A hire company keeps small collaborative robots in workshops that pack, stack and feed light airtight parts. Most of these workshops have no compressed air. The company wants an electric vacuum gripper with suction cups that bolts to the robot's wrist and runs from the wrist's own supply. It buys on a yearly call-off contract.

Its customers change worn grippers themselves. They must be able to do so with one hex key, leaving the wrist screws and the lead alone. Operators set the "part held" threshold on the gripper and need to see its state from any side. Depot staff identify a unit by phone. One cup is needed for smooth flat parts and one for slightly uneven parts. Customers' own cup holders must fit too.

The gripper mates with:
- an ISO 9409-1-50-4-M6 wrist: recess 31.5 H7, four M6 and a 6 mm dowel on a 50 mm circle
- an 8-pole M8 wrist connector with male pins
- cup holders with a G1/4 male thread and four M4 screws on a 46 mm circle

The maker is a small moulding and machining shop. Its mills have three axes, and silicone is the only rubber it can mould thinner than 0.8 mm.

| Target | Limit |
|---|---|
| Volume | 1,500 a year |
| Body, without lead | 70 mm diameter; 75 mm from wrist face to tool face |
| Mass with lead and both cups | 270 g |
| Tool face load | 3 kg at 5 m/s² (45 N pull); 10 N sideways |
| One cup, safety factor 2, at 5 m/s² | 0.4 kg flat parts; 0.6 kg uneven parts |
| Suction | 60 % vacuum; 1.4 l/min free flow |
| Supply | 24 V DC, 0.3 A, 7.2 W |
| Supply failure | part held for 5 s |
| Exchange at the robot | 2 minutes |
| Protection | IP40, dry indoor use |
| Purchase price | 350 euros |

**Design reasoning**

**What the loads ask for**

1. A mass m lifted at 5 m/s² pulls with m × 14.8 N. The tool face therefore sees 3 × 14.8 = 44 N, which I round up to 45. With a factor of 2, one cup needs 11.8 N for 0.4 kg and 17.8 N for 0.6 kg.

2. 60 % vacuum is about 0.06 N/mm². A flat cup sealing at radius 9.6 holds 290 mm² × 0.06 = 17 N. A bellows cup sealing at radius 15 holds 42 N. Both are upper bounds, because a lip peels earlier. I rate the cups at 0.5 and 0.7 kg, which need 14.8 and 20.7 N; a pull test has to confirm it. The 3 kg is for a holder with several cups.

**Fitting a pump into 75 mm**

3. Motor and pump together are 52.5 mm long. Standing upright between the air chamber (top at 15.3) and the board (underside at 48.9, 18.5 below the wrist face), they would make the body 86 mm high. Lying level they fit across the shell, and the body is 67.4 high and 63 in diameter.

4. The layers from the tool face up are: base with air ducts, carrier, pump, main board, light band, flange. The carrier is the lid of the ducts and also carries pump, valves and board, so the ducts need no hoses on the vacuum side.

**Exchange without touching the lead**

5. The unit splits. An aluminium flange stays on the wrist with the lead, and the pump module twists into it by 15°. Long screws through the module would cost room beside the pump. A separate locking ring would add a part. Five lugs on the module's collar need neither.

6. The ledges for the lugs lie inside the flange. Windows open to the wrist face let a three-axis mill reach them, and the wrist covers the windows. The collar has one gap, which must pass a bridge left under the lead, so the module enters one way only.

7. The lugs end 0.04 tight. With bands of 0.09 on the lugs and 0.03 on the ledges, a pair lies between 0.08 free and 0.16 tight. Two M3 screws are tightened on the flange. Their tips stand in notches with 0.15 play on each flank, so they stop the module turning back but put no lasting load on the plastic.

8. The 10 N side load acts 56.4 below the joint: 0.56 N m. The worst lug takes 2 × 0.56 / (5 × 0.0186) = 12 N, plus 45/5 = 9 N. The weakest section is the collar's wall behind the lug: 21 N × 1.9 mm bends a section of 4.1 × 1.95, which gives about 15 MPa. The tightest pair may add some 30 N a lug (an estimate), and so about 22 MPa. Polycarbonate yields near 60 MPa, but its creep under a lasting wedge has to be tested. A diffusing grade lets the same piece be the light band.

9. Eight spring contacts meet gilded pads in the flange. The lead's jacket is squeezed from 5.8 to 5.1 by a stainless bar. Behind the bar the channel would stay open by 1.8 mm above the jacket, so a silicone plug over the lead fills it up to the wrist. The channel holds the plug on two sides only, so it is glued to them with silicone adhesive.

**Making the vacuum**

10. Dry vanes would shed dust. One large diaphragm would load the motor in single strokes. I use three small cups driven by a rocking plate, which spread the work over the turn.

11. A pin leaning 11° moves each cup, 7.5 off centre, by 2 × 7.5 × sin 11° = 2.9 mm. On a mean roll radius of 4 that is 0.14 ml. I count on 0.13, since the roll gives some back. Three cups at 5,000 rpm sweep 1.95 l/min, or about 1.65 at 85 % filling.

12. The diaphragm is high-tear silicone with a roll 0.5 thick. Any other rubber would be 0.8 thick here and four times as stiff in bending (1.6³).

13. The largest mean pumping pressure is about 37 kPa, so 0.39 ml × 37 kPa / 2π = 2.3 mN m. With friction I expect about 3. A bought 2418 brushless motor gives 6 at 5,000 rpm, so it drives directly and no reducer is paid for.

14. Each cup pulls with 50 mm² × 0.06 = 3 N. A captive 3 mm steel ball centres the plate and takes this pull. The crank pin sees 3 × 7.5 / 5.3 = 4.2 N. In an oiled bronze bush, 2 × 4, that is 0.53 MPa at 0.52 m/s, or 0.28 MPa m/s, which is light duty against the usual limit of about 1.75. The pin's end stays 0.5 short of its well's floor and takes no end load.

**Holding and letting go**

15. A check valve under the pump's inlet and a normally closed vent valve keep the vacuum when the pump rests or the supply fails. The vent only admits air, without a puff, so very light parts may cling; the lightest that still drops has to be found by trial before release. Exhaust leaves by its own hose, away from the electronics.

**Keys, state and lead**

16. Copper electrodes sense touch through the shell, so the keys need no openings. An NFC coil serves the phone. A pressure sensor on the board plugs into a standpipe from the duct. Inner leads rise through notches in the board's rim and plug in on top. A thermostat cuts the motor at 65 °C, and a current-limiting switch holds it to 0.22 A. These, the LEDs and the board's other small components are not drawn. The closed shell's heat in steady work must be measured, since a held part may fall once the thermostat stops the pump.

**Making it at 1,500 a year**

- Base, carrier and pump bodies: moulded PBT-GF30, stiff and stable at sealing faces. Long walls have 0.6° of draft, and slides are used only where a side hole or mark needs one.
- Shell: PC-ABS, with two slides for the marks.
- Crank and rocking plate: acetal. The crank's leaning hole is drilled in a jig, which saves a slide.
- Flange and nipples: turned and milled 6061-T6. The volume does not justify casting tools.
- G1/4 thread: a brass insert moulded into the base, since cups are changed often.
- Gaskets: die-cut silicone. Diaphragm, flat cup and channel plug: pressed silicone. Bellows cup: moulded TPU.
- Bought: motor, vent valve, umbrella valves, sensor, contacts, ball, pin, bush, O-rings and lead.

**Assembly and service**

1. Fit inserts and exhaust screen to the base. Glue the foils into the shell and lower it on.
2. Fit check valve, sleeve and vent valve to the carrier, and screw it down over its gasket. Press the inlet screen in through the port.
3. Stack the pump on its motor and close it with three long screws.
4. Push the exhaust hose onto the base. Lower the pump, with its grommets, onto the carrier's posts, screw it down and connect the hose.
5. Fit the board, plug in the leads and screw on the cover.
6. Solder and clamp the lead in the flange, and glue the channel plug in over it. Twist the module in and set the lock screws.

For exchange, back out both lock screws seven turns, twist 15° and lower the module 5 mm. The inlet screen is hooked out through the port.

**Check against the brief**

- Volume: moulds and cut metal are chosen for 1,500 a year, but the shop's capacity isn't shown; machine hours per unit have to be worked out.
- Body: met, 63 diameter against 70 and 67.4 high against 75.
- Mass: 241 g by estimate against 270; to be weighed with the thicker collar.
- Tool face load: missed, and to be tested once the collar is thicker. On the tightest pair the collar's wall may reach about 37 MPa, and it may creep. If it cracks, the part falls, so the wall behind the lugs must be thicker than 1.95. How much has to be worked out for years under the wedge. The flange's groove must widen inward to suit, and the contacts' pocket, only 1.3 mm away, must shrink if too thin a rim is left between them. The worst carrier screw takes about 14 N in 6.3 mm of plastic, point included, and the worst cover screw 21 N in 8.3 mm.
- Cup loads: 17 N against 11.8, and 42 N against 17.8, as upper bounds; to be tested.
- Flow and vacuum: 1.65 l/min and just over 60 % are estimates; to be tested. The vacuum has little margin.
- Supply: met in running, 0.2 A motor + 0.05 A valve + about 0.01 A logic = 0.26 A against 0.3; the start is to be tested. There the motor could draw 0.5 A, so the main board limits it to 0.22 A, which makes 0.28 with valve and logic and leaves 0.02 should the logic take more. A ramped start within that limit must be proved.
- Holding for 5 s: to be tested.
- Exchange in 2 minutes: to be tested. One 2.5 mm hex key turns both lock screws; wrist screws and lead stay in place.
- Threshold, state and phone: touch keys, a light band all round and an NFC coil are provided; to be tested.
- IP40: to be tested. Without its plug the lead's channel would leave 1.8 mm above the jacket, the likeliest way in for a 1 mm wire. The plug leaves 0.1 under the wrist and 0.2 over the jacket. Beside the jacket 6.4 − 5.8 = 0.6 stays open, and at most 0.9 in the corners.
- Wrist, supply connector and cup holders: met in size, with a 31.5 h7 spigot, holes for four M6 and a 6 mm dowel on a 50 circle, a female 8-pole M8 connector, and G1/4 with M4 on a 46 circle. How customers' own holders seal in the port is to be tested.
- Price: not costed; parts, tools and labour must be added up against 350 euros. Direct drive, few slides, the jig-drilled crank and one nipple for both cups serve it.

The weak spots are the diaphragm's life, which is untested, and a loose lug pair, which may leave 0.08 mm of play. The diaphragm needs an endurance run before release. The play stays open: the lugs need a closer band, or the buyer must say whether it is allowed.

The model that follows doesn't yet have the thicker collar wall. That holds up its release, because a falling part could hurt someone.

design.py (build123d, millimetres) builds the pieces and their assembly, and ends with product, the parts list, where each made piece names the folder of its shop programs. Its other words: bodies: what moves as one, the first standing still; joins: how the copies of a body hold; joints: a tree, each at 0 in the pose drawn; after: joints that move first; holds_by: the pair that keeps a setting, or hand, or load; lifts_off: kept on by its weight, or free to be pulled out; stops: copies that meet at the end of a range; loops: pins that close a linkage; springs: their two ends; cables: drawn only; order: each copy with the way it comes from, and how far; show: about six seconds of the product at work; beside: lies by the product; bends: pressed aside as the other moves; carries: the load of its use; yearly: how many are made in a year; spec: the ratings, loads, sizes and flows of such a product; turn: leaves its place by turning; drives: what moves each axis; tools: tool points with their payload; tolerances: datums, sizes and fits that matter, by piece. Part 1 of 2:

FILE: design.py
"""Electric vacuum gripper for a small collaborative robot, with its two suction cups."""

from math import cos, degrees, radians, sin, tan

from build123d import *


# ---- Outside. z = 0 is the tool face; the keys face -y and the cable leaves toward +y.
BODY_R, BOSS_R, BOSS_H = 31.5, 27, 2
SHELL_TOP, MODULE_TOP, WRIST_Z = 49.9, 56.4, 67.4
FRONT = 270
WALL = 2.1
DRAFT = 0.6
SLOPE = tan(radians(DRAFT))
SHELL_EDGE_R, SEAM = 3, 0.25
BAND_Z = SHELL_TOP + SEAM
FLUTE_ANGLES, FLUTE_R, FLUTE_DEPTH, FLUTE_TOP, FLUTE_FOOT_DEPTH = (90, 210, 330), 17, 0.7, 47.2, 0.4
KEY_Z, KEY_ANGLE, KEY_BASE_X, KEY_TIP_X, KEY_HALF = 25.3, 28, 9.5, 21, 6.6
KEY_EYE_BASE_X, KEY_EYE_TIP_X, KEY_EYE_HALF, KEY_CORNER, KEY_BORDER = 11.7, 16.3, 2.5, 1.4, 0.6
SCALE_COUNT, SCALE_PITCH, SCALE_GAP, SCALE_Z, SCALE_LOW, SCALE_HIGH = 6, 17, 1.5, 43.5, 0.8, 3.7
RELIEF, MARK_DEPTH = 0.45, 0.15
INDEX_ANGLE, INDEX_Z = -2.5, 47.5
LABEL_FROM, LABEL_ARC, LABEL_H = 31, 42, 14
LIP_H, LIP_R, LIP_PLAY, TAB_ANGLE, TAB_W = 1.3, 30.3, 0.2, 135, 3
SILL_R, SILL_TOP, SILL_PLAY, CRUSH_ANGLES = 25.8, 4.6, 0.2, (25, 150, 210, 335)
RIB_W, RIB_H = 1.2, 1.2

# ---- Flange: ISO 9409-1-50-4-M6
SPIGOT_D, SPIGOT_H, BORE_D = 31.5, 6, 19
SPIGOT_BAND = 0.025  # h7, for the wrist's H7 recess
WRIST_PCD, BOLT_D, BOLT_EDGE, BOLT_ANGLES = 50, 7, 0.2, (45, 135, 225, 315)
BOLT_HEAD_D, BOLT_HEAD_DEPTH = 10.5, 6.4  # counterbore for the wrist screws, ISO 4762 M6 x 12, whose heads pass the lugs by 0.75
DOWEL_D, DOWEL_DEPTH, DOWEL_RUN_OUT, DOWEL_ANGLES = 6, 5.7, 0.6, (0, 180, 270)
EYE_D, EYE_R, EYE_ANGLES = 4, 28.6, (20, 160)
SCALLOP_R, SCALLOP_AT, SCALLOP_DEPTH, SCALLOP_BLEND = 4.3, 30.1, 3, 2
CHANNEL_W, CHANNEL_Z, CHANNEL_FILLET, FLARE_R, FLARE_Y, FLARE_ARC = 6.4, 59.8, 2.3, 9, 18.6, 115
POCKET_W, POCKET_FRONT, POCKET_BACK, POCKET_R, CLAMP_Z = 16, 5.5, 13.4, 2.5, 64.9
CLAMP_L, CLAMP_W, CLAMP_T, CLAMP_X, CLAMP_Y, CLAMP_HOLE = 15.6, 5.4, 1.52, 5.5, 10.2, 2.7
FILLER_Y, FILLER_L, FILLER_Z, FILLER_H, FILLER_PLAY = 15.8, 4, 1.7, 2.9, 0.2  # the channel's plug, which ends 0.1 under the wrist
INDEX_R, INDEX_DEPTH = 1.6, 0.2
EDGE = 0.3

# ---- Bayonet
COLLAR_R, COLLAR_H, LUG_R, LUG_T, LUG_HALF, LUGS, TWIST = 17.75, 5, 19.25, 2.3, 7, 5, 15
LUG_Z = MODULE_TOP + COLLAR_H - LUG_T
WINDOW_IN, WINDOW_OUT, WINDOW_CORNER, WINDOW_HALF = 15.9, 20.3, 1.6, 7.6
LUG_RAMP, LUG_PINCH, LEAD_IN = 0.4, 0.04, 0.6  # the last half of the twist wedges the deck against the flange, with about 0.6 N m
LAND_R, RECESS = 28.3, 0.3  # the deck bears on the flange with its rim only, and so is the bayonet's spring
DECK_Z = MODULE_TOP - RECESS
LUG_BAND, LEDGE_BAND = 0.09, 0.03  # plus or minus, on the height of the lugs over the deck's rim and of the ledges over the flange's face
SHUT_OFF, SHUT_OFF_LAND = 4, 0.1  # the lean of the deck's windows under the lugs, and their margin round a lug
GROOVE_IN, GROOVE_OUT, GROOVE_DEPTH = 15.4, 17.9, 5.5
GROOVE_R = (GROOVE_IN + GROOVE_OUT) / 2
GAP_FROM, GAP_TO = 76, 118  # the key: the collar's one gap must pass the bridge that is left in the groove under the cable
GROOVE_FROM, GROOVE_TO = GAP_TO - TWIST - 0.5, GAP_FROM + 360.5
LOCK_ANGLES, LOCK_Z, LOCK_HEAD_D, LOCK_HEAD_H, LOCK_BORE, LOCK_SUNK = (FRONT - 27, FRONT + 27), 60.3, 5.5, 3, 6, 0.3
LOCK_D, LOCK_PITCH, LOCK_LENGTH, LOCK_POINT, LOCK_PLAY = 3, 0.5, 12, 0.4, 0.15  # a lock screw is tightened on the flange, and its tip stands free in a notch of the collar
LOCK_HEAD_R = BODY_R - LOCK_SUNK - LOCK_HEAD_H
DRILL_POINT = tan(radians(31))
LOCK_SEAT_R = LOCK_HEAD_R + (LOCK_BORE - LOCK_HEAD_D) / 2 * DRILL_POINT

# ---- Contacts between flange and module
PCB_T = 1.6
CONTACT_BOARD_R, CONTACT_POCKET_R, CONTACT_POCKET_H = 14, 14.1, 2
CONTACT_Z = MODULE_TOP + CONTACT_POCKET_H - PCB_T
CONTACT_SCREW_R, CONTACT_SCREW_ANGLES, CONTACT_THREAD, CONTACT_DRILL = 11.5, (190, 350), 4.5, 5.5
CONTACTS, CONTACT_R, CONTACT_HOLE, CORE_R, CORE_FIRST, CORE_HOLE = 8, 4.5, 1, 7.5, 147.5, 0.9
CORE_ANGLES = [CORE_FIRST + 35 * k for k in range(CONTACTS)]
CONTACT_ANGLES = [112.5 + 45 * k for k in range(CONTACTS)]
SIGNALS = ("B", "VIN", "OUT1", "OUT2", "GND", "IN1", "IN2", "A")
VOLTS, AMPS = 24, 0.3
WELL_R, WELL_DEPTH = 14, 1.6
BOARD_R, BOARD_Z, BOARD_HOLE, NOTCH_W, NOTCH_DEPTH, CONTACT_BOARD_HOLE = 29.2, 48.9, 3.2, 1.8, 1.6, 2.2
BOARD_TOP = BOARD_Z + PCB_T
LEAD_NOTCH_R, LEAD_NOTCH_W = 26.8, 5
COVER_SEAT_Z, COVER_SEAT_T = 53.6, 1.6

# ---- Tool face: G1/4 (ISO 228) and four M4 on a circle of 46
G14_D, G14_PITCH, PORT_DEPTH, PORT_D = 13.16, 1.337, 11.5, 16
SEAL_BORE, SEAL_DEPTH, SEAL_ID, SEAL_CORD, PORT_GROOVE_Z = 15.3, 3, 11, 2.5, 2  # the nipple's ring is squeezed 18 % in this bore
PORT_L = PORT_DEPTH - SEAL_DEPTH
TOOL_PCD, TOOL_ANGLES = 46, (45, 135, 225, 315)
INSERT_D, INSERT_L = 5, 6
EXHAUST_AT, EXHAUST_D, EXHAUST_DEPTH, EXHAUST_SLOT, EXHAUST_MOUTH = 21, 6, 1.8, 0.8, 8
EXHAUST_BOSS_D, EXHAUST_BOSS_TOP = 7.6, 4.4
NICK_ANGLE, NICK_W, NICK_DEPTH = 321, 1, 0.4  # nick in the rim of the bottom boss

# ---- Chassis, in its own frame: x along the pump toward the motor
CHASSIS_ANGLE = 45
BASE_T, BASE_TOP, TOOL_BOSS_D = 3, 8.5, 8.4
GASKET_T, SQUEEZE, GASKET_W, RING_BORE, RING_CORD = 1.5, 0.3, 3, 4, 1.5
GASKET_GAP, RING_GAP = GASKET_T - SQUEEZE, RING_CORD - SQUEEZE
DUCT_TOP = BASE_TOP - GASKET_GAP
PORT_BOSS_D, PORT_BOSS_TOP, SCREEN_T = 19.8, 12.6, 0.4
SCREEN_D, SCREEN_H, SCREEN_SEAT_D = 11.4, 1, 11.1  # the inlet screen goes in and is hooked out through the port's 11.8 core
CHAMBER_R, DUCT_WALL, WIDE_DUCT, NARROW_DUCT = 11.3, 2.2, 5.6, 3
INLET_AT, VENT_AT, SENSOR_AT = (-19.5, 0), (-7, 20.7), (-7, -20.7)
DUCTS = ((INLET_AT, WIDE_DUCT), (VENT_AT, NARROW_DUCT), (SENSOR_AT, NARROW_DUCT))
CARRIER_R, CARRIER_TOP, DOME_TOP, DOME_WALL = 28.4, 10.5, 15.3, 1.7
CARRIER_SCREWS = [(x, y) for x in (-13.2, 13.2) for y in (-10.8, 10.8)]
POSTS = [(x, y) for x in (-16.5, 16.5) for y in (-18.5, 18.5)]
POST_D, POST_CORE_D, POST_CORE_TOP, POST_PILOT = 6.8, 4, 39.8, 2.5
PILOT, CLEAR, BOSS_D, BASE_FLOOR, SCREW_SEAT_Z = 1.8, 2.6, 4.8, 1.6, 11.7  # for the 2.2 mm screws
SLEEVE_Z, SLEEVE_H, SLEEVE_D, SLEEVE_BORE = 12.5, 4, 8, 4
VENT_Z, VENT_D, VENT_H, VENT_EAR, VENT_EAR_T, VENT_EAR_ANGLE, VENT_STROKE = 12, 11, 22, 8, 1.5, 10, 0.6
VENT_SEAT, PLUNGER_L, SPRING_SEAT = 2.5, 10, 8
SENSOR_PORT_D, PIPE_D, PIPE_BORE, PIPE_TOP = 3, 8.6, 3.6, 45
GLAND_D, GLAND_Z, SENSOR_RING_BORE, SENSOR_CORD = 5.9, 42.6, 2.9, 1.78  # the sensor's ring, AS568-006, is squeezed 19 % and fills 72 % of its gland
PIPE_WAIST_Z = (BASE_TOP + GLAND_Z) / 2
HOSE_D, HOSE_BORE, HOSE_BEND, BARB_D, BARB_BORE, BARB_L = 4.5, 2.5, 7, 3.2, 1.7, 4.6
SOCKET_R, MOTOR_SOCKET, VENT_SOCKET, KEY_SOCKET = 19.3, 335, 110, 279  # the sockets lie on top of the board, at these angles, and face its rim
SOCKET_BACK, SOCKET_MOUTH, SOCKET_H, SOCKET_DEPTH, PLUG_L, PLUG_H = -1.7, 2.6, 2.9, 3, 5, 2
ELECTRODE_W, ELECTRODE_H, ELECTRODE_TAB, FOIL_T, FOIL_STOP = 13, 13, 3, 0.3, 0.4
COIL_ANGLE, COIL_W, COIL_Z, COIL_LEADS = 0, 15, 22.5, -12
KEY_ANGLES = (FRONT - KEY_ANGLE, FRONT + KEY_ANGLE)
LEAD_GAP_R, LEAD_GAP_DEPTH = 2.2, 1.2

# ---- Pump, in its own frame: z from the motor's face toward the head, x toward the tool face
PUMP_X, PUMP_Z, PUMP_R, PUMP_WALL = 7.5, 31.5, 14, 1.6
MOTOR_D, MOTOR_L, MOTOR_PILOT_D, MOTOR_SCREW_Y, SHAFT_D, SHAFT_END, SHAFT_FLAT = 24.4, 18, 6.4, 8.5, 2, 5, 0.5
HOUSING_TOP, WOBBLE_Z, RING_Z, VALVE_Z, VALVE_TOP, SHEET_T = 12, 15.9, 19, 21.6, 23.6, 1.2
GUIDE_TOP, HEAD_Z = RING_Z - SHEET_T + SQUEEZE, VALVE_TOP + GASKET_GAP
GUIDE_PLATE_Z = GUIDE_TOP - PUMP_WALL
NOZZLE_Z, PLENUM_TOP, NOZZLE_D, NOZZLE_BORE, NOZZLE_END = PUMP_X - INLET_AT[0], 28.4, 4.2, 2.1, 18.5
OUTLET_ANGLE, OUTLET_Z, OUTLET_END, SPIGOT_END, CAP_D, CAP_TOP = 220, 32.4, 10.5, 30.6, 7.4, 34.5
TILT, PIN_D, PIN_L, PIN_TOP, PIN_END_PLAY = 11, 2, 10, 2.6, 0.5
ROCKER_TOP, ROCKER_T, ROCKER_BOSS, ROCKER_BOSS_D, ARM_W = -0.55, 1.6, 7.3, 6.6, 6.2
BUSH_D, BUSH_L, BUSH_PLAY, BUSH_GRIP = 4, 4, 0.03, 0.08
PIVOT_R, SEAT_PLAY = 1.5, 0.02  # the ball lies captive between two seats; 7 N on 6 mm2 at 0.15 m/s is under 0.2 MPa m/s, greased
CRANK_Z, CRANK_TOP, CRANK_W, CRANK_THROW, CRANK_GAP, PIN_HOLE = 1.8, 8, 4.6, 2.3, 0.6, 1.98
CUPS, CUP_CIRCLE, CUP_D, SKIN, ROLL_R = 3, 7.5, 10, 0.5, 1.25  # the roll is 3.9 long over a chord of 3.4 at most, and is strained about 20 %
RING_R, RING_MOUTH_R, RING_WAIST, RING_ROOT_R, RING_HUB_R = 6.35, 5.65, (4.8, 1.7), 3.2, 6.4
PISTON_RIM, PISTON_TOP, PISTON_TOP_R, SHOULDER_R, NECK_R, STEM_BEAD_R, STEM_TAIL = -0.45, 0.05, 1.5, 2.4, 1.75, 2.3, 3.4
SHEET_Z, LIP_D, LIP_L, LIP_PRELOAD, LIP_SLIT, LIP_WINDOW_W, LIP_WINDOW_H = GUIDE_TOP - SQUEEZE / 2, 3, 3.3, 0.03, 1, 1, 2.3
TIE_CIRCLE, TIE_FIRST, TIE_CORE_TOP, COLUMN_D, DOWEL_BOSS_D, DOWEL_PLAY = 11, 60, 5, 5.8, 4, 0.2
LOBE_R, PLENUM_R = 3.2, 4.6
STEM_D, BREATHER_R = 1.5, 2.05
EAR_Y, EAR_R, BRACKET_IN, BRACKET_OUT = 18, 5, 13.1, 15
GROMMET_D, GROMMET_NECK, GROMMET_BORE, GROMMET_FLANGE = 8.6, 6.4, 4.4, 1.5
MOUNT_Z = PUMP_Z - BRACKET_OUT - GROMMET_FLANGE
MOUNT_TOP = PUMP_Z - BRACKET_IN + GROMMET_FLANGE - 0.2
MOUNTS = [(PUMP_X, y) for y in (-EAR_Y, EAR_Y)]

# ---- Cups, nipples and lead
FLAT_AT, FLAT_H, FLAT_TURN = (-119, 73.7), 12, 32
BELLOWS_AT, BELLOWS_H, BELLOWS_TURN, BELLOWS_RIB_TURN = (-83, 76.3), 22.5, 7, 53
FLAT_LIP_R, FLAT_NECK_R, CUP_THROAT_R, CUP_RIBS, CUP_RIB_W = 10, 6.6, 2, 6, 0.8
BELLOWS_LIP_R, BELLOWS_NECK_R, BELLOWS_SHOULDER, BELLOWS_FOLD, BELLOWS_WAIST = 15.6, 7.1, 15.6, (17.6, 8.4), (10.4, 4.4)
HEX_AF, HEX_H, HEX_CORNER_D, HEX_CHAMFER = 17, 5, 19.2, 0.6
THREAD_L, THREAD_CHAMFER, NIPPLE_BORE, BORE_CHAMFER = 10, 1, 3.5, 0.7
RELIEF_D, RELIEF_L = 11.2, 3.3  # thread relief and seat of the sealing ring
STEM_NECK_D, STEM_NECK_L, BEAD_D, BEAD_LAND, STEM_L = 6.5, 3.5, 8.5, 0.8, 6
CABLE_D, CORE_D, WIRE_D = 5.8, 1, 0.8
PLUG_AT, PLUG_TURN, PLUG_RISE, PLUG_ROLL = (-71, 34.7, 5.55), -44, 14, 4
PLUG_R, PLUG_W, PLUG_EDGE_R, PLUG_SHOULDER, PLUG_RIB = 4.7, 10.6, 1.4, 5, 0.35
BOOT_D, BOOT_FROM, BOOT_END, BOOT_OFFSET = 8.2, 13, 21, 0.6
NUT_D, NUT_AF, NUT_FROM, KNURL_FROM, NUT_END, KNURL_TEETH = 9.4, 8.5, 5.8, 8.3, 12.8, 32


def polar(r, angle, *z):
    return (r * cos(radians(angle)), r * sin(radians(angle)), *z)


def shell_r(z):
    """The shell's outer radius at a height."""
    return BODY_R - (SHELL_TOP - z) * SLOPE


def profile(*points, rounds=()):
    """A half section through (r, z) points; rounds: (index, radius) of the corners that are blended."""
    with BuildSketch(Plane.XZ) as section:
        Polygon(*points, align=None)
        for k, radius in rounds:
            fillet(section.vertices().sort_by_distance((*points[k], 0))[0], radius)
    return section.sketch


def rod(d, z0, z1, mode=Mode.ADD):
    """A plain cylinder between two heights."""
    with Locations((0, 0, (z0 + z1) / 2)):
        Cylinder(d / 2, abs(z1 - z0), mode=mode)


def post(d, z0, z1, mode=Mode.ADD):
    """A drafted boss or cored hole: d across at z0, narrowing toward z1."""
    radii = (d / 2, d / 2 - abs(z1 - z0) * SLOPE)
    with Locations((0, 0, (z0 + z1) / 2)):
        Cone(*(radii if z1 > z0 else radii[::-1]), abs(z1 - z0), mode=mode)


def sector(r0, r1, start, end, z=0, corner=0):
    """A piece of a ring between two angles."""
    with BuildSketch(Plane.XY.offset(z)) as piece:
        with BuildLine():
            for r in (r0, r1):
                CenterArc((0, 0), r, start, end - start)
            for angle in (start, end):
                Line(polar(r0, angle), polar(r1, angle))
        make_face()
        if corner:
            fillet(piece.vertices(), corner)
    return piece.sketch


def barb(z0, z1):
    """A spigot for the exhaust hose, with its lead-in at z1."""
    rod(BARB_D, z0, z1 - 1)
    with Locations((0, 0, z1 - 0.5)):
        Cone(BARB_D / 2, BARB_D / 2 - 0.35, 1)


def duct_plan(grow, z):
    """The vacuum chamber round the port, with its ducts to pump, vent valve and sensor."""
    with BuildSketch(Plane.XY.offset(z)) as plan:
        Circle(CHAMBER_R + grow)
        for end, width in DUCTS:
            SlotCenterPoint((end[0] / 2, end[1] / 2), end, width + 2 * grow)
    return plan.sketch


def plenum_plan(grow, z):
    """The three-lobed intake room over the pump's inlet valves."""
    with BuildSketch(Plane.XY.offset(z)) as plan:
        Circle(PLENUM_R + grow)
        with PolarLocations(CUP_CIRCLE / 2, CUPS):
            SlotCenterToCenter(CUP_CIRCLE, 2 * (LOBE_R + grow))
    return plan.sketch


def breather(z0, z1):
    """The seat of an umbrella valve: a hole for its stem and three air holes under its rim."""
    rod(STEM_D, z0, z1, Mode.SUBTRACT)
    with PolarLocations(BREATHER_R, 3):
        rod(1, z0, z1, Mode.SUBTRACT)


# ================================================================ housing
def shell_skin(depth):
    """The outermost layer of the shell's wall, in which its marks lie."""
    with BuildPart() as skin:
        top = SHELL_TOP + 1
        revolve(profile((shell_r(10) - depth, 10), (BODY_R + 1, 10), (BODY_R + 1, top), (shell_r(top) - depth, top)), Axis.Z)
    return skin.part


def flute():
    """A shallow groove down the wall, which follows the round edge and runs out under the shell."""
    bend = SHELL_EDGE_R - FLUTE_DEPTH
    z = BOSS_H + FLUTE_FOOT_DEPTH + bend
    lean = Plane((shell_r(z) - FLUTE_DEPTH, 0, z), x_dir=(1, 0, -SLOPE), z_dir=(SLOPE, 0, 1))
    with BuildPart() as cutter:
        with BuildSketch(lean) as section:
            with Locations((FLUTE_R, 0)):
                Circle(FLUTE_R)
            Rectangle(3 * FLUTE_DEPTH, FLUTE_R, mode=Mode.INTERSECT)
        extrude(amount=SHELL_TOP)
        revolve(section.sketch, Axis(lean.origin - lean.x_dir * bend, (0, 1, 0)), 90 - DRAFT)
        extrude(cutter.faces().sort_by(Axis.X)[0], SHELL_EDGE_R / 2)
        split(bisect_by=Plane((BODY_R, 0, FLUTE_TOP + 0.5), z_dir=(-2, 0, 1)), keep=Keep.BOTTOM)
    return cutter.part


def key_marks(border, depth):
    """The two touch keys, so far inside their outline."""
    with BuildPart() as marks:
        with BuildSketch(Plane.XZ) as face:
            with Locations((0, KEY_Z)):
                Polygon((KEY_BASE_X, -KEY_HALF), (KEY_TIP_X, 0), (KEY_BASE_X, KEY_HALF), align=None)
                fillet(face.vertices(), KEY_CORNER)
                if border:
                    offset(amount=-border)
                Polygon((KEY_EYE_BASE_X, -KEY_EYE_HALF), (KEY_EYE_TIP_X, 0), (KEY_EYE_BASE_X, KEY_EYE_HALF), align=None, mode=Mode.SUBTRACT)
            mirror(about=Plane.YZ)
        extrude(amount=BODY_R + 1)
        add(shell_skin(depth), mode=Mode.INTERSECT)
    return marks.part


def scale_marks():
    """The six ticks of the threshold scale."""
    with BuildPart() as marks:
        with BuildSketch(Plane.XZ):
            span = SCALE_COUNT * SCALE_PITCH
            for k in range(SCALE_COUNT):
                ends = (k * SCALE_PITCH + SCALE_GAP / 2, (k + 1) * SCALE_PITCH - SCALE_GAP / 2)
                x0, x1 = (BODY_R * sin(radians(a - span / 2)) for a in ends)
                z0, z1 = (SCALE_Z + SCALE_LOW + (SCALE_HIGH - SCALE_LOW) * a / span for a in ends)
                Polygon((x0, SCALE_Z), (x1, SCALE_Z), (x1, z1), (x0, z0), align=None)
        extrude(amount=BODY_R + 1)
        add(shell_skin(RELIEF), mode=Mode.INTERSECT)
    return marks.part


def side_marks():
    """The bayonet's open and locked marks, and the field for the type label."""
    with BuildPart() as marks:
        with BuildSketch(Plane.YZ):
            with Locations((BODY_R * sin(radians(INDEX_ANGLE)), INDEX_Z)):
                Rectangle(1, 2.6)
            with Locations((BODY_R * sin(radians(INDEX_ANGLE + TWIST)), INDEX_Z - 0.4)):
                RegularPolygon(1.6, 3, rotation=90)
            y0, y1 = (BODY_R * sin(radians(a)) for a in (LABEL_FROM, LABEL_FROM + LABEL_ARC))
            with Locations((y0, SHELL_TOP - LABEL_H)):
                Rectangle(y1 - y0, LABEL_H + 0.5, align=Align.MIN)
        extrude(amount=BODY_R + 1)
        add(shell_skin(MARK_DEPTH), mode=Mode.INTERSECT)
    return marks.part


def foil_corner(angle, width, height, z):
    """A low shelf and a side stop inside the shell, which place a foil for gluing."""
    edge = angle + degrees((width / 2 + 0.1) / (shell_r(z) - WALL - FOIL_T))
    with BuildPart() as corner:
        for top, start, arc in ((z - height / 2 - 0.1, edge - 6, 8), (z, edge, 2)):
            low, high = (shell_r(level) - WALL for level in (SILL_TOP, top))
            section = profile((low - FOIL_STOP, SILL_TOP), (low + FOIL_STOP, SILL_TOP), (high + FOIL_STOP, top), (high - FOIL_STOP, top))
            revolve(section.rotate(Axis.Z, start), Axis.Z, arc)
    return corner.part


def make_shell():
    with BuildPart() as shell:
        top = SHELL_TOP + LIP_H
        revolve(profile((BOSS_R + SILL_PLAY, BOSS_H), (shell_r(BOSS_H), BOSS_H), (BODY_R, SHELL_TOP), (LIP_R, SHELL_TOP), (LIP_R, top),
                        (shell_r(top) - WALL, top), (shell_r(SILL_TOP) - WALL, SILL_TOP), (SILL_R, SILL_TOP), (SILL_R, BASE_T),
                        (BOSS_R + SILL_PLAY, BASE_T), rounds=((1, SHELL_EDGE_R), (6, 1))), Axis.Z)
        groove = flute()
        with Locations(*[Rot(0, 0, a) for a in FLUTE_ANGLES]):
            add(groove, mode=Mode.SUBTRACT)
        for marks in (key_marks(0, MARK_DEPTH), key_marks(KEY_BORDER, RELIEF), scale_marks(), side_marks()):
            add(marks, mode=Mode.SUBTRACT)
        for a, width, height, z in (*[(a, ELECTRODE_W, ELECTRODE_H, KEY_Z) for a in KEY_ANGLES], (COIL_ANGLE, COIL_W, COIL_W, COIL_Z)):
            add(foil_corner(a, width, height, z))
        for a in TOOL_ANGLES:  # notches that clock the shell on the base's bosses
            extrude(sector(SILL_R - 1, BOSS_R + SILL_PLAY, a + CHASSIS_ANGLE - 7.5, a + CHASSIS_ANGLE + 7.5, BASE_T), WALL, mode=Mode.SUBTRACT)
        with BuildSketch(Plane.XY.offset(SILL_TOP)):
            with Locations(*[Rot(0, 0, CHASSIS_ANGLE + a) * Pos(CARRIER_R - 0.4, 0) for a in CRUSH_ANGLES]):
                Rectangle(3, RIB_W)
        extrude(amount=BASE_TOP - SILL_TOP, taper=DRAFT)
        with BuildSketch(Plane.XY.offset(SILL_TOP)):  # key for carrier and main board
            with Locations(Rot(0, 0, CHASSIS_ANGLE + 180) * Pos(shell_r(SILL_TOP) - WALL - 0.2, 0)):
                Rectangle(2 * RIB_H + 0.2, RIB_W + 0.8)
        extrude(amount=SHELL_TOP - SILL_TOP, taper=0.5)
        with Locations(Pos(*polar(LIP_R - 0.5, TAB_ANGLE, top)) * Rot(0, 0, TAB_ANGLE)):  # notch for the cover's tab
            Box(2, TAB_W + 0.4, 2 * LIP_H, mode=Mode.SUBTRACT)
    return shell.part


def lug():
    """A bayonet lug on +x: chamfered on top, with a ramp under its leading half that rides up on the ledge."""
    land, end = LUG_Z - LUG_PINCH, LUG_R * sin(radians(LUG_HALF))
    with BuildPart() as nose:
        extrude(sector(COLLAR_R - 1, LUG_R, -LUG_HALF, LUG_HALF, land), LUG_T + LUG_PINCH)
        chamfer(nose.edges().group_by(Axis.Z)[-1].sort_by(Axis.X)[1:], LEAD_IN)
        with BuildSketch(Plane.YZ):
            Polygon((0, land), (end, land), (end, land + LUG_RAMP), align=None)
        extrude(amount=LUG_R, mode=Mode.SUBTRACT)
    return nose.part


def lock_notch():
    """The notch through the collar for a lock screw on +x. It is open at the top, and its flanks keep the module from turning back."""
    with BuildPart() as notch:
        with BuildSketch(Plane.YZ.offset(GROOVE_IN)):
            with Locations((0, LOCK_Z - LOCK_PLAY + COLLAR_H / 2)):
                SlotCenterToCenter(COLLAR_H, LOCK_D + 2 * LOCK_PLAY, rotation=90)
        extrude(amount=GROOVE_OUT - GROOVE_IN)
    return notch.part


def lug_window():
    """The opening in the deck under a lug on +x, up to the lug's underside. Its back and sides lean, for there the mould's core shuts on the cavity."""
    floor, land, end = DECK_Z - WALL, LUG_Z - LUG_PINCH, LUG_R * sin(radians(LUG_HALF))
    roof, plans = land + 2 * LUG_RAMP, []
    for z in (floor, roof):
        inner, margin = COLLAR_R - 0.15 + (z - floor) * SLOPE, SHUT_OFF_LAND + (land - z) * tan(radians(SHUT_OFF))
        half = LUG_HALF + degrees(margin / inner)
        plans.append(sector(inner, LUG_R + margin, -half, half, z))
    with BuildPart() as window:
        loft(plans, ruled=True)
        with BuildSketch(Plane.YZ):
            Polygon((-2 * end, land), (0, land), (2 * end, roof), (-2 * end, roof), align=None)
        extrude(amount=BODY_R, mode=Mode.SUBTRACT)
    return window.part


def make_cover():
    """The light band, with the deck and the bayonet collar that the flange hides."""
    with BuildPart() as cover:
        deck, well, collar_top, inner = MODULE_TOP - WALL, MODULE_TOP - WELL_DEPTH, MODULE_TOP + COLLAR_H, BODY_R - WALL
        revolve(profile((0, well), (WELL_R, well), (WELL_R, DECK_Z), (COLLAR_R - WALL, DECK_Z), (COLLAR_R - WALL + (collar_top - DECK_Z) * SLOPE, collar_top),
                        (COLLAR_R - 0.05 - LEAD_IN, collar_top), (COLLAR_R - 0.05, collar_top - LEAD_IN), (COLLAR_R, DECK_Z),
                        (LAND_R - RECESS, DECK_Z), (LAND_R, MODULE_TOP),
                        (BODY_R - (MODULE_TOP - BAND_Z) * SLOPE, MODULE_TOP), (BODY_R, BAND_Z), (LIP_R + LIP_PLAY, BAND_Z),
                        (LIP_R + LIP_PLAY, BAND_Z + LIP_H), (inner, BAND_Z + LIP_H), (inner - 0.05, deck), (LAND_R, deck), (LAND_R - RECESS, DECK_Z - WALL),
                        (WELL_R + WELL_DEPTH, DECK_Z - WALL), (WELL_R + WELL_DEPTH, well - WELL_DEPTH), (0, well - WELL_DEPTH), rounds=((15, 0.8),)), Axis.Z)
        window, nose, notch = lug_window(), lug(), lock_notch()
        with PolarLocations(0, LUGS, FRONT):
            add(window, mode=Mode.SUBTRACT)
            add(nose)
        extrude(sector(WELL_R + 1, LUG_R, GAP_FROM, GAP_TO, DECK_Z), collar_top - DECK_Z, taper=-DRAFT, mode=Mode.SUBTRACT)
        for a in LOCK_ANGLES:
            add(notch, rotation=(0, 0, a), mode=Mode.SUBTRACT)
        with Locations(*[Rot(0, 0, CHASSIS_ANGLE) * Pos(*spot) for spot in POSTS]):  # screw bosses
            post(8.4, deck, COVER_SEAT_Z - COVER_SEAT_T)
            post(6.4, COVER_SEAT_Z, BOARD_TOP)
            post(6, MODULE_TOP, COVER_SEAT_Z, Mode.SUBTRACT)
            post(3.3, BOARD_TOP, COVER_SEAT_Z, Mode.SUBTRACT)
        for spot in POSTS:
            a = CHASSIS_ANGLE + Vector(1, 0).get_signed_angle(Vector(*spot), Vector(0, 0, 1))
            extrude(sector(inner - 1.3, inner + 0.5, a - 5, a + 5, deck), COVER_SEAT_Z - COVER_SEAT_T - deck, dir=(0, 0, 1))
        extrude(sector(inner + 0.1, LIP_R + 0.3, TAB_ANGLE - 2.8, TAB_ANGLE + 2.8, BAND_Z), LIP_H)  # tab
        with Locations(*[polar(CONTACT_R, a) for a in CONTACT_ANGLES]):
            rod(1.9, well - WELL_DEPTH, well, Mode.SUBTRACT)
    return cover.part


def make_base():
    """The tool face, which carries the vacuum ducts on its inside."""
    with BuildPart() as base:
        revolve(profile((0, 0), (BOSS_R - EDGE, 0), (BOSS_R, EDGE), (BOSS_R, BASE_T), (0, BASE_T)), Axis.Z)
        extrude(duct_plan(DUCT_WALL, BASE_T), DUCT_TOP - BASE_T, taper=DRAFT)
        extrude(duct_plan(0, DUCT_TOP), BASE_T - DUCT_TOP, taper=DRAFT, mode=Mode.SUBTRACT)
        post(PORT_BOSS_D, BASE_T, PORT_BOSS_TOP)
        revolve(profile((0, 0), (SEAL_BORE / 2 + 0.25, 0), (SEAL_BORE / 2, 0.7), (SEAL_BORE / 2, SEAL_DEPTH), *[(r, SEAL_DEPTH + z) for r, z in port_outline()],
                        (SCREEN_SEAT_D / 2 + EDGE, PORT_DEPTH), (SCREEN_SEAT_D / 2, PORT_DEPTH + EDGE), (SCREEN_SEAT_D / 2, PORT_BOSS_TOP), (0, PORT_BOSS_TOP)), Axis.Z, mode=Mode.SUBTRACT)
        with Locations(*[(INLET_AT[0], side * (WIDE_DUCT / 2 + GASKET_W + 1.2)) for side in (-1, 1)]):  # pegs that clock the gasket
            post(2, BASE_T, BASE_TOP - 0.2)
        with Locations(*CARRIER_SCREWS):
            post(BOSS_D, BASE_T, BASE_TOP)
        with Locations(*[polar(TOOL_PCD / 2, a) for a in TOOL_ANGLES]):
            post(TOOL_BOSS_D, BASE_T, BASE_TOP)
            rod(INSERT_D, 0, INSERT_L + 1, Mode.SUBTRACT)
        revolve(profile((BOSS_R, BASE_T), (BOSS_R + 1, BASE_T), (BOSS_R + 1, BASE_TOP), (BOSS_R - (BASE_TOP - BASE_T) * SLOPE, BASE_TOP)), Axis.Z, mode=Mode.SUBTRACT)
        with Locations(*CARRIER_SCREWS):
            rod(PILOT, BASE_FLOOR, BASE_TOP, Mode.SUBTRACT)
        with Locations(POSTS[0], POSTS[3]):  # pegs that enter the carrier's hollow posts
            peg = POST_CORE_D - 0.3
            rod(peg, BASE_TOP, BASE_TOP + 1.2)
            with Locations((0, 0, BASE_TOP + 1.45)):
                Cone(peg / 2, peg / 2 - 0.5, 0.5)
        with Locations((EXHAUST_AT, 0)):
            rod(EXHAUST_BOSS_D, BASE_T, EXHAUST_BOSS_TOP)
            barb(EXHAUST_BOSS_TOP, EXHAUST_BOSS_TOP + BARB_L)
            rod(EXHAUST_D, 0, EXHAUST_DEPTH, Mode.SUBTRACT)
            rod(EXHAUST_D - 1.4, 0, BASE_T, Mode.SUBTRACT)
            rod(BARB_BORE, 0, EXHAUST_BOSS_TOP + BARB_L, Mode.SUBTRACT)
        with BuildSketch():  # channel by which the exhaust leaves from under a cup holder
            Polygon((EXHAUST_AT, 0.2 - EXHAUST_D / 2), (BOSS_R, -EXHAUST_MOUTH / 2), (BOSS_R, EXHAUST_MOUTH / 2), (EXHAUST_AT, EXHAUST_D / 2 - 0.2), align=None)
        extrude(amount=EXHAUST_SLOT, mode=Mode.SUBTRACT)
        with Locations(Rot(0, 0, NICK_ANGLE - CHASSIS_ANGLE) * Pos(BOSS_R, 0)):
            Box(2 * NICK_DEPTH, NICK_W, 2 * BOSS_H, mode=Mode.SUBTRACT)
    return base.part


def port_outline():
    """The port insert's outside, with the groove by which the base grips it."""
    r = PORT_D / 2
    return [(r, 0), (r, PORT_GROOVE_Z), (r - 0.5, PORT_GROOVE_Z), (r - 0.5, PORT_GROOVE_Z + 2), (r, PORT_GROOVE_Z + 2), (r, PORT_L)]


def make_port_insert():
    with BuildPart() as insert:
        revolve(profile((G14_D / 2, 0.4), (G14_D / 2 + 0.4, 0), *port_outline(), (G14_D / 2, PORT_L)), Axis.Z)
    return insert.part


def make_duct_gasket():
    with BuildPart() as gasket:
        extrude(duct_plan(GASKET_W, 0), GASKET_T)
        extrude(duct_plan(0, 0), GASKET_T, mode=Mode.SUBTRACT)
    return gasket.part


def make_carrier():
    """The lid of the ducts; it carries pump, valves and main board."""
    with BuildPart() as carrier:
        rod(2 * CARRIER_R, BASE_TOP, CARRIER_TOP)
        post(2 * (CHAMBER_R + DOME_WALL), CARRIER_TOP, DOME_TOP)
        post(2 * CHAMBER_R, BASE_TOP, DOME_TOP - DOME_WALL, Mode.SUBTRACT)
        post(2, DOME_TOP - DOME_WALL, PORT_BOSS_TOP)  # peg up to which the screen is pressed
        with BuildSketch(Plane.XY.offset(CARRIER_TOP)):  # web that ties the standpipe to the next post
            SlotCenterPoint((Vector(SENSOR_AT) + Vector(POSTS[0])) / 2, SENSOR_AT, WALL)
        extrude(amount=GLAND_Z - CARRIER_TOP, taper=DRAFT)
        with Locations(*POSTS):
            post(POST_D, CARRIER_TOP, BOARD_Z)
            post(POST_CORE_D, BASE_TOP, POST_CORE_TOP, Mode.SUBTRACT)
            post(POST_PILOT, BOARD_Z, POST_CORE_TOP, Mode.SUBTRACT)
        with Locations(*MOUNTS):
            post(7, CARRIER_TOP, MOUNT_Z)
            post(GROMMET_BORE, MOUNT_Z, MOUNT_TOP)
            post(3.6, BASE_TOP, CARRIER_TOP + 1.5, Mode.SUBTRACT)
            rod(PILOT, BASE_TOP, MOUNT_TOP, Mode.SUBTRACT)
        with Locations(INLET_AT):  # socket for check valve and inlet sleeve
            post(SLEEVE_D + 2.8, CARRIER_TOP, SLEEVE_Z + SLEEVE_H)
            post(SLEEVE_D - 0.3, SLEEVE_Z + SLEEVE_H, SLEEVE_Z, Mode.SUBTRACT)
            rod(6.6, CARRIER_TOP, SLEEVE_Z, Mode.SUBTRACT)
            breather(BASE_TOP, CARRIER_TOP)
        with Locations(Pos(*VENT_AT) * Rot(0, 0, VENT_EAR_ANGLE)):  # pad for the vent valve
            rod(VENT_D - 0.4, CARRIER_TOP, VENT_Z)
            with Locations((VENT_EAR, 0)):
                rod(5, CARRIER_TOP, VENT_Z)
                post(BOSS_D, BASE_TOP, BASE_T + 0.5)
                rod(PILOT, BASE_T, VENT_Z, Mode.SUBTRACT)
            rod(7.8, VENT_Z - RING_GAP, VENT_Z, Mode.SUBTRACT)
            rod(4.3, CARRIER_TOP - 0.8, VENT_Z, Mode.SUBTRACT)
            rod(2, BASE_TOP, VENT_Z, Mode.SUBTRACT)
        with Locations(SENSOR_AT):  # standpipe, with the gland for the ring round the sensor's port
            post(PIPE_D, CARRIER_TOP, PIPE_TOP)
            for z in (BASE_TOP, GLAND_Z):
                post(PIPE_BORE, z, PIPE_WAIST_Z, Mode.SUBTRACT)
            rod(GLAND_D, GLAND_Z, PIPE_TOP, Mode.SUBTRACT)
            with Locations((0, 0, PIPE_TOP - EDGE / 2)):
                Cone(GLAND_D / 2, GLAND_D / 2 + EDGE, EDGE, mode=Mode.SUBTRACT)
        with Locations(*[polar(CARRIER_R - LEAD_GAP_DEPTH + LEAD_GAP_R, a - CHASSIS_ANGLE) for a in (*KEY_ANGLES, COIL_ANGLE + COIL_LEADS)]):
            rod(2 * LEAD_GAP_R, BASE_TOP, CARRIER_TOP, Mode.SUBTRACT)  # gaps that pass the foils' leads and their solder as the carrier goes in
        with Locations(*CARRIER_SCREWS):
            rod(BOSS_D + 0.4, CARRIER_TOP, SCREW_SEAT_Z)
            rod(CLEAR, BASE_TOP, SCREW_SEAT_Z, Mode.SUBTRACT)
        with Locations((EXHAUST_AT, 0)):
            rod(8, BASE_TOP, CARRIER_TOP, Mode.SUBTRACT)
        with Locations((-CARRIER_R, 0, CARRIER_TOP)):
            Box(2 * RIB_H, RIB_W + 1.2, 2 * WALL, mode=Mode.SUBTRACT)
    return carrier.part


def wall_patch(width, height, z):
    """A foil curved to the inside of the shell; its origin is the middle of its outer face."""
    r = shell_r(z) - WALL
    half = degrees(width / 2 / (r - FOIL_T / 2))
    with BuildPart() as patch:
        with Locations((-r, 0, -height / 2)):
            add(extrude(sector(r - FOIL_T, r, -half, half), height, mode=Mode.PRIVATE))
    return patch.part


def make_key_electrode():
    with BuildPart() as electrode:
        add(wall_patch(ELECTRODE_W, ELECTRODE_H, KEY_Z))
        with Locations((0, 0, (ELECTRODE_H + ELECTRODE_TAB) / 2)):
            add(wall_patch(ELECTRODE_TAB, ELECTRODE_TAB, KEY_Z))
    return electrode.part


def make_main_board():
    with BuildPart() as board:
        with BuildSketch():
            Circle(BOARD_R)
            with Locations(*POSTS):
                Circle(BOARD_HOLE / 2, mode=Mode.SUBTRACT)
            with Locations(*[polar(CONTACT_R, a - CHASSIS_ANGLE) for a in CONTACT_ANGLES]):
                Circle(CONTACT_HOLE / 2, mode=Mode.SUBTRACT)
            with Locations((-BOARD_R, 0)):
                SlotOverall(2 * NOTCH_DEPTH, NOTCH_W, mode=Mode.SUBTRACT)
            with Locations(*[Rot(0, 0, a) * Pos(BOARD_R, 0) for a in (MOTOR_SOCKET, VENT_SOCKET, KEY_SOCKET)]):  # the leads come up through these
                RectangleRounded(2 * (BOARD_R - LEAD_NOTCH_R), LEAD_NOTCH_W, 1, mode=Mode.SUBTRACT)
        extrude(amount=PCB_T)
    return board.part


# ================================================================ flange
def window_plan(k, z, entry=False):
    """A bayonet window: all of it, or only the slot through which the lug enters."""
    a = FRONT + 360 / LUGS * k
    return sector(WINDOW_IN, WINDOW_OUT, a - TWIST - WINDOW_HALF, a - TWIST + WINDOW_HALF if entry else a + WINDOW_HALF, z, WINDOW_CORNER)


def groove_plan(z):
    """The collar's groove, which stops on both sides of the cable."""
    with BuildSketch(Plane.XY.offset(z)) as plan:
        SlotArc(CenterArc((0, 0), GROOVE_R, GROOVE_FROM, GROOVE_TO - GROOVE_FROM, mode=Mode.PRIVATE), GROOVE_OUT - GROOVE_IN)
    return plan.sketch


def mouth(plan):
    """The lead-in round an opening in the flange's module face."""
    with BuildPart() as chamfered:
        extrude(offset(plan, LEAD_IN, mode=Mode.PRIVATE), LEAD_IN, dir=(0, 0, 1), taper=45)
    return chamfered.part


def scallop_blend():
    """The centre of the radius by which a scallop runs out into the rim; x points outward through the eye."""
    r = BODY_R - SCALLOP_BLEND + 0.4
    x = (r ** 2 + SCALLOP_AT ** 2 - (SCALLOP_R + SCALLOP_BLEND) ** 2) / (2 * SCALLOP_AT)
    return x, (r ** 2 - x ** 2) ** 0.5


def scallop(z):
    """The recess round an eye for a cable tie."""
    x, y = scallop_blend()
    with BuildPart() as recess:
        with BuildSketch(Plane.XY.offset(z)):
            Polygon((SCALLOP_AT, 0), (x, -y), (x + 5, -y), (x + 5, y), (x, y), align=None)
            with Locations((SCALLOP_AT, 0)):
                Circle(SCALLOP_R)
            with Locations((x, -y), (x, y)):
                Circle(SCALLOP_BLEND, mode=Mode.SUBTRACT)
        extrude(amount=SCALLOP_DEPTH)
    return recess.part


def channel():
    """The cable's way out, which flares so that the cable can bend to either side."""
    half, far = CHANNEL_W / 2, BODY_R + 6
    with BuildPart() as way:
        with BuildSketch(Plane.XY.offset(CHANNEL_Z)):
            with BuildLine():
                wall = Line((half, 0), (half, FLARE_Y))
                flare = JernArc(wall @ 1, (0, 1), FLARE_R, -FLARE_ARC)
                Polyline(flare @ 1, flare @ 1 + (flare % 1) * 12, (far, far), (0, far), (0, 0), (half, 0))
            make_face()
            mirror(about=Plane.YZ)
        extrude(amount=WRIST_Z + SPIGOT_H - CHANNEL_Z)
        floor = way.edges().group_by(Axis.Z)[0]
        fillet([e for e in floor if 1 < e.center().Y < BODY_R - 2], CHANNEL_FILLET)
    return way.part


def make_flange():
    with BuildPart() as flange:
        top, spigot, bore = WRIST_Z + SPIGOT_H, SPIGOT_D / 2, BORE_D / 2
        pocket = MODULE_TOP + CONTACT_POCKET_H
        revolve(profile((bore, pocket), (CONTACT_POCKET_R, pocket), (CONTACT_POCKET_R, MODULE_TOP + EDGE), (CONTACT_POCKET_R + EDGE, MODULE_TOP),
                        (BODY_R - EDGE, MODULE_TOP), (BODY_R, MODULE_TOP + EDGE), (BODY_R, WRIST_Z - EDGE), (BODY_R - EDGE, WRIST_Z),
                        (spigot, WRIST_Z), (spigot, top - EDGE), (spigot - EDGE, top), (bore + EDGE, top), (bore, top - EDGE)), Axis.Z)
        extrude(groove_plan(MODULE_TOP), GROOVE_DEPTH, mode=Mode.SUBTRACT)
        add(mouth(groove_plan(MODULE_TOP)), mode=Mode.SUBTRACT)
        for k in range(LUGS):
            extrude(window_plan(k, LUG_Z), WRIST_Z - LUG_Z, mode=Mode.SUBTRACT)
            extrude(window_plan(k, MODULE_TOP, entry=True), LUG_Z - MODULE_TOP, mode=Mode.SUBTRACT)
            add(mouth(window_plan(k, MODULE_TOP, entry=True)), mode=Mode.SUBTRACT)
        add(channel(), mode=Mode.SUBTRACT)
        for z, back in ((CLAMP_Z, POCKET_BACK), (WRIST_Z, spigot + 4)):  # room for the cable clamp
            with BuildSketch(Plane.XY.offset(z)):
                with Locations((0, (POCKET_FRONT + back) / 2)):
                    RectangleRounded(POCKET_W, back - POCKET_FRONT, POCKET_R)
            extrude(amount=top - z, mode=Mode.SUBTRACT)
        with Locations((-CLAMP_X, CLAMP_Y), (CLAMP_X, CLAMP_Y)):
            rod(2.5, MODULE_TOP, CLAMP_Z, Mode.SUBTRACT)
        with Locations(*[polar(CONTACT_SCREW_R, a) for a in CONTACT_SCREW_ANGLES]):
            rod(2, pocket, pocket + CONTACT_THREAD, Mode.SUBTRACT)
            rod(1.6, pocket, pocket + CONTACT_DRILL, Mode.SUBTRACT)
        with Locations(*[polar(WRIST_PCD / 2, a, WRIST_Z) for a in BOLT_ANGLES]):
            CounterSinkHole(BOLT_D / 2, BOLT_D / 2 + BOLT_EDGE, counter_sink_angle=90)
        with Locations(*[Pos(*polar(WRIST_PCD / 2, a, MODULE_TOP)) * FLIP for a in BOLT_ANGLES]):
            CounterSinkHole(BOLT_HEAD_D / 2, BOLT_HEAD_D / 2 + BOLT_EDGE, BOLT_HEAD_DEPTH, 90)
        with Locations(*[polar(WRIST_PCD / 2, a, WRIST_Z) for a in DOWEL_ANGLES]):
            CounterSinkHole(DOWEL_D / 2, DOWEL_D / 2 + EDGE, DOWEL_DEPTH, 90)
            rod(DOWEL_D - 0.2, -DOWEL_DEPTH - DOWEL_RUN_OUT, 0, Mode.SUBTRACT)
        recesses = [scallop(z) for z in (MODULE_TOP, WRIST_Z - SCALLOP_DEPTH)]
        with Locations(*[Rot(0, 0, a) for a in EYE_ANGLES]):
            add(recesses, mode=Mode.SUBTRACT)
        with Locations(*[polar(EYE_R, a) for a in EYE_ANGLES]):
            rod(EYE_D, MODULE_TOP, WRIST_Z, Mode.SUBTRACT)
        with Locations(polar(BODY_R - INDEX_DEPTH + INDEX_R, INDEX_ANGLE)):
            rod(2 * INDEX_R, MODULE_TOP, WRIST_Z, Mode.SUBTRACT)
        with Locations(*[radial(0, a, LOCK_Z) for a in LOCK_ANGLES]):
            rod(LOCK_BORE, LOCK_SEAT_R, BODY_R, Mode.SUBTRACT)
            with Locations((0, 0, LOCK_SEAT_R)):
                Cone(0, LOCK_BORE / 2, LOCK_BORE / 2 * DRILL_POINT, align=(Align.CENTER, Align.CENTER, Align.MAX), mode=Mode.SUBTRACT)
            rod(LOCK_D, GROOVE_R, LOCK_SEAT_R, Mode.SUBTRACT)
    return flange.part


def radial(r, angle, z):
    """A place at a radius, an angle and a height, with its z pointing outward."""
    return Plane(polar(r, angle, z), x_dir=(0, 0, 1), z_dir=polar(1, angle, 0)).location


def make_cable_clamp():
    with BuildPart() as clamp:
        with BuildSketch():
            RectangleRounded(CLAMP_L, CLAMP_W, POCKET_R)
            with Locations((-CLAMP_X, 0), (CLAMP_X, 0)):
                Circle(CLAMP_HOLE / 2, mode=Mode.SUBTRACT)
        extrude(amount=CLAMP_T)
    return clamp.part


def make_channel_plug():
    """It rides on the cable's jacket, whose middle is z = 0, and fills the channel above it."""
    with BuildPart() as filler:
        with BuildSketch(Plane.XZ):
            with Locations((0, FILLER_Z)):
                Rectangle(CHANNEL_W, FILLER_H, align=(Align.CENTER, Align.MIN))
            Circle(CABLE_D / 2 + FILLER_PLAY, mode=Mode.SUBTRACT)
        extrude(amount=FILLER_L / 2, both=True)
    return filler.part


def make_contact_board():
    with BuildPart() as board:
        with BuildSketch():
            Circle(CONTACT_BOARD_R)
            with Locations(*[polar(CONTACT_SCREW_R, a) for a in CONTACT_SCREW_ANGLES]):
                Circle(CONTACT_BOARD_HOLE / 2, mode=Mode.SUBTRACT)
            with Locations(*[polar(CORE_R, a) for a in CORE_ANGLES]):
                Circle(CORE_HOLE / 2, mode=Mode.SUBTRACT)
        extrude(amount=PCB_T)
    return board.part


# ================================================================ pump
def ties():
    return PolarLocations(TIE_CIRCLE, CUPS, TIE_FIRST)

def make_crank_housing():
    with BuildPart() as housing:
        post(2 * PUMP_R, 0, HOUSING_TOP)
        with BuildSketch():  # bracket
            with Locations(((BRACKET_IN + BRACKET_OUT) / 2, 0)):
                Rectangle(BRACKET_OUT - BRACKET_IN, 2 * (EAR_Y + EAR_R) + 2)
        plate = extrude(amount=EAR_R + 1, both=True, taper=DRAFT, mode=Mode.PRIVATE)
        with BuildSketch(Plane.YZ):
            SlotCenterToCenter(2 * EAR_Y, 2 * EAR_R)
        add(plate & extrude(amount=BRACKET_OUT + 1, mode=Mode.PRIVATE))
        with BuildSketch():
            with Locations((BRACKET_IN - 1, 0)):
                Rectangle(3, 16)
        extrude(amount=EAR_R, taper=DRAFT)
        with BuildSketch(Plane.YZ.offset(BRACKET_IN)):
            with Locations((-EAR_Y, 0), (EAR_Y, 0)):
                Circle(GROMMET_NECK / 2)
        extrude(amount=BRACKET_OUT - BRACKET_IN, mode=Mode.SUBTRACT)
        post(2 * (PUMP_R - PUMP_WALL), HOUSING_TOP, PUMP_WALL, Mode.SUBTRACT)
        with ties():
            post(COLUMN_D - 0.2, PUMP_WALL, HOUSING_TOP)
            rod(DOWEL_BOSS_D, HOUSING_TOP, HOUSING_TOP + 1)
            post(PILOT + 0.1, HOUSING_TOP + 1, TIE_CORE_TOP, Mode.SUBTRACT)
            post(3, 0, TIE_CORE_TOP, Mode.SUBTRACT)
        rod(MOTOR_PILOT_D + 0.15, 0, PUMP_WALL, Mode.SUBTRACT)
        rod(2 * CRANK_THROW + CRANK_W + 1.2, PUMP_WALL - 0.4, PUMP_WALL, Mode.SUBTRACT)  # room under the crank
        with Locations((0, -MOTOR_SCREW_Y), (0, MOTOR_SCREW_Y)):
            rod(2.7, 0, PUMP_WALL, Mode.SUBTRACT)
    return housing.part


def pin_plane(below):
    """Square to the leaning crank pin, so far along it from the wobble centre."""
    way = Vector(sin(radians(TILT)), 0, cos(radians(TILT)))
    return Plane(Vector(0, 0, WOBBLE_Z) - way * below, x_dir=(way.Z, 0, -way.X), z_dir=way)


def shaft_section(z, play=0):
    with BuildSketch(Plane.XY.offset(z)) as section:
        Circle(SHAFT_D / 2 + play)
        with Locations((-SHAFT_FLAT - play, 0)):
            Rectangle(SHAFT_D, SHAFT_D, align=(Align.MAX, Align.CENTER), mode=Mode.SUBTRACT)
    return section.sketch


def make_crank():
    with BuildPart() as crank:
        with BuildSketch(Plane.XY.offset(CRANK_Z)):
            SlotCenterPoint((-CRANK_THROW / 2, 0), (0, 0), CRANK_W)
        extrude(amount=CRANK_TOP, taper=DRAFT)
        split(bisect_by=pin_plane(ROCKER_BOSS + CRANK_GAP), keep=Keep.BOTTOM)
        extrude(shaft_section(CRANK_Z, -0.02), SHAFT_END - CRANK_Z, mode=Mode.SUBTRACT)
        with Locations(pin_plane(PIN_TOP + PIN_L)):
            rod(PIN_HOLE, 0, PIN_L, Mode.SUBTRACT)
    return crank.part


def make_rocking_plate():
    """Built about the wobble centre, with the crank pin along -z."""
    under, shoulder = ROCKER_TOP - ROCKER_T, BUSH_L - ROCKER_BOSS
    with BuildPart() as plate:
        with BuildSketch(Plane.XY.offset(under)):
            Circle(ROCKER_BOSS_D / 2 + 0.5)
            with PolarLocations(CUP_CIRCLE / 2, CUPS):
                SlotCenterToCenter(CUP_CIRCLE, ARM_W)
            with PolarLocations(CUP_CIRCLE, CUPS):
                Circle(NECK_R, mode=Mode.SUBTRACT)
        extrude(amount=ROCKER_T)
        fillet([e for e in plate.edges().filter_by(GeomType.CIRCLE) if e.radius < 2], EDGE)  # no sharp edge bites the stems
        post(ROCKER_BOSS_D, under, -ROCKER_BOSS)
        rod(BUSH_D - BUSH_GRIP, -ROCKER_BOSS, shoulder, Mode.SUBTRACT)
        with Locations((0, 0, EDGE / 2 - ROCKER_BOSS)):
            Cone(BUSH_D / 2 + 0.15, (BUSH_D - BUSH_GRIP) / 2, EDGE, mode=Mode.SUBTRACT)
        rod(PIN_D + 0.8, shoulder, PIN_END_PLAY - PIN_TOP, Mode.SUBTRACT)  # grease well
        with Locations((0, 0, SEAT_PLAY)):  # the seat fits the ball, which so centres the plate and takes the vacuum's pull
            Sphere(PIVOT_R + SEAT_PLAY, mode=Mode.SUBTRACT)
    return plate.part


def make_diaphragm_guide():
    with BuildPart() as guide:
        post(2 * PUMP_R, HOUSING_TOP, GUIDE_TOP)
        post(2 * (PUMP_R - PUMP_WALL), HOUSING_TOP, GUIDE_PLATE_Z, Mode.SUBTRACT)
        with ties():
            post(COLUMN_D, GUIDE_PLATE_Z, HOUSING_TOP)
            post(COLUMN_D - 0.4, GUIDE_TOP, VALVE_Z)  # stop that sets the diaphragm's squeeze
            rod(DOWEL_BOSS_D, VALVE_Z, VALVE_Z + 0.9)
            rod(DOWEL_BOSS_D + DOWEL_PLAY, HOUSING_TOP, HOUSING_TOP + 1.2, Mode.SUBTRACT)
            rod(CLEAR, HOUSING_TOP, VALVE_TOP, Mode.SUBTRACT)
        with PolarLocations(CUP_CIRCLE, CUPS):
            rod(CUP_D, GUIDE_PLATE_Z, GUIDE_TOP, Mode.SUBTRACT)
        rim, socket = WOBBLE_Z - SEAT_PLAY, PIVOT_R + SEAT_PLAY
        revolve(profile((0, rim), (PIVOT_R + 0.35, rim), (CUP_CIRCLE - CUP_D / 2 - 0.1, GUIDE_PLATE_Z), (0, GUIDE_PLATE_Z)), Axis.Z)  # socket for the steel ball
        with Locations((0, 0, WOBBLE_Z - SEAT_PLAY)):
            Sphere(socket, mode=Mode.SUBTRACT)
    return guide.part


def diaphragm_cup():
    """One cup: a half-round roll, which the vacuum keeps taut, round a piston whose stem is buttoned into an arm."""
    outer, arm = CUP_D / 2, WOBBLE_Z + ROCKER_TOP
    middle, spring, under = outer + SKIN / 2 - ROLL_R, RING_Z - SQUEEZE / 2, arm - ROCKER_T
    inner, rim, top = middle - ROLL_R + SKIN / 2, RING_Z + PISTON_RIM, RING_Z + PISTON_TOP
    with BuildPart() as cup:
        with BuildSketch(Plane.XZ) as section:
            with BuildLine():
                for r in (ROLL_R - SKIN / 2, ROLL_R + SKIN / 2):
                    CenterArc((middle, spring), r, 0, 180)
                Polyline((outer, spring), (outer, SHEET_Z), (outer + SKIN, SHEET_Z), (outer + SKIN, spring))
                Polyline((inner - SKIN, spring), (inner - SKIN, rim), (inner - SKIN - EDGE, rim), (PISTON_TOP_R, top), (0, top), (0, under - STEM_TAIL), (0.6, under - STEM_TAIL),
                         (0.9, under - 1.8), (STEM_BEAD_R, under - 0.8), (STEM_BEAD_R, under), (NECK_R, under), (NECK_R, arm), (SHOULDER_R, arm), (inner, rim - 0.8), (inner, spring))
            make_face()
            for corner in ((inner - SKIN, rim), (NECK_R, under), (NECK_R, arm)):
                fillet(section.vertices().sort_by_distance((*corner, 0))[0], 0.25)
        revolve(axis=Axis.Z)
    return cup.part


def exhaust_lip():
    """Three thin leaves, each of which lies over one cup's window and opens at about 1 kPa."""
    r, top, root = LIP_D / 2, RING_Z + LIP_L, SHEET_Z + SHEET_T
    with BuildPart() as lip:
        revolve(profile((r - SKIN, RING_Z), (r, RING_Z), (r + LIP_PRELOAD, top), (r + LIP_PRELOAD - SKIN, top)), Axis.Z)
        with Locations((0, 0, root)), PolarLocations(r, CUPS, TIE_FIRST):
            Box(r, LIP_SLIT, LIP_L, align=(Align.CENTER, Align.CENTER, Align.MIN), mode=Mode.SUBTRACT)
    return lip.part


def make_diaphragm():
    """Three like cups and the exhaust leaves on one sheet."""
    cup, lip = diaphragm_cup(), exhaust_lip()
    with BuildPart() as diaphragm:  # drawn as it is moulded, at mid stroke; once fitted, each stem goes 1.4 up and down with its arm
        with BuildSketch(Plane.XY.offset(SHEET_Z)):
            Circle(PUMP_R - 0.1)
            with PolarLocations(CUP_CIRCLE, CUPS):
                Circle(CUP_D / 2 + SKIN / 2, mode=Mode.SUBTRACT)
            with PolarLocations(TIE_CIRCLE + 2, CUPS, TIE_FIRST):
                SlotCenterToCenter(4, COLUMN_D, mode=Mode.SUBTRACT)
        extrude(amount=SHEET_T)
        with PolarLocations(CUP_CIRCLE, CUPS):
            add(cup)
        add(lip)
    return diaphragm.part


def pump_room():
    """The room over a cup, which follows the roll closely at the top of its stroke."""
    with BuildPart() as room:
        with BuildSketch(Plane.XZ):
            with BuildLine():
                dome = ThreePointArc((RING_MOUTH_R, RING_Z), (RING_WAIST[0], RING_Z + RING_WAIST[1]), (RING_ROOT_R, VALVE_Z))
                Polyline(dome @ 1, (0, VALVE_Z), (0, RING_Z), dome @ 0)
            make_face()
        revolve(axis=Axis.Z)
    return room.part
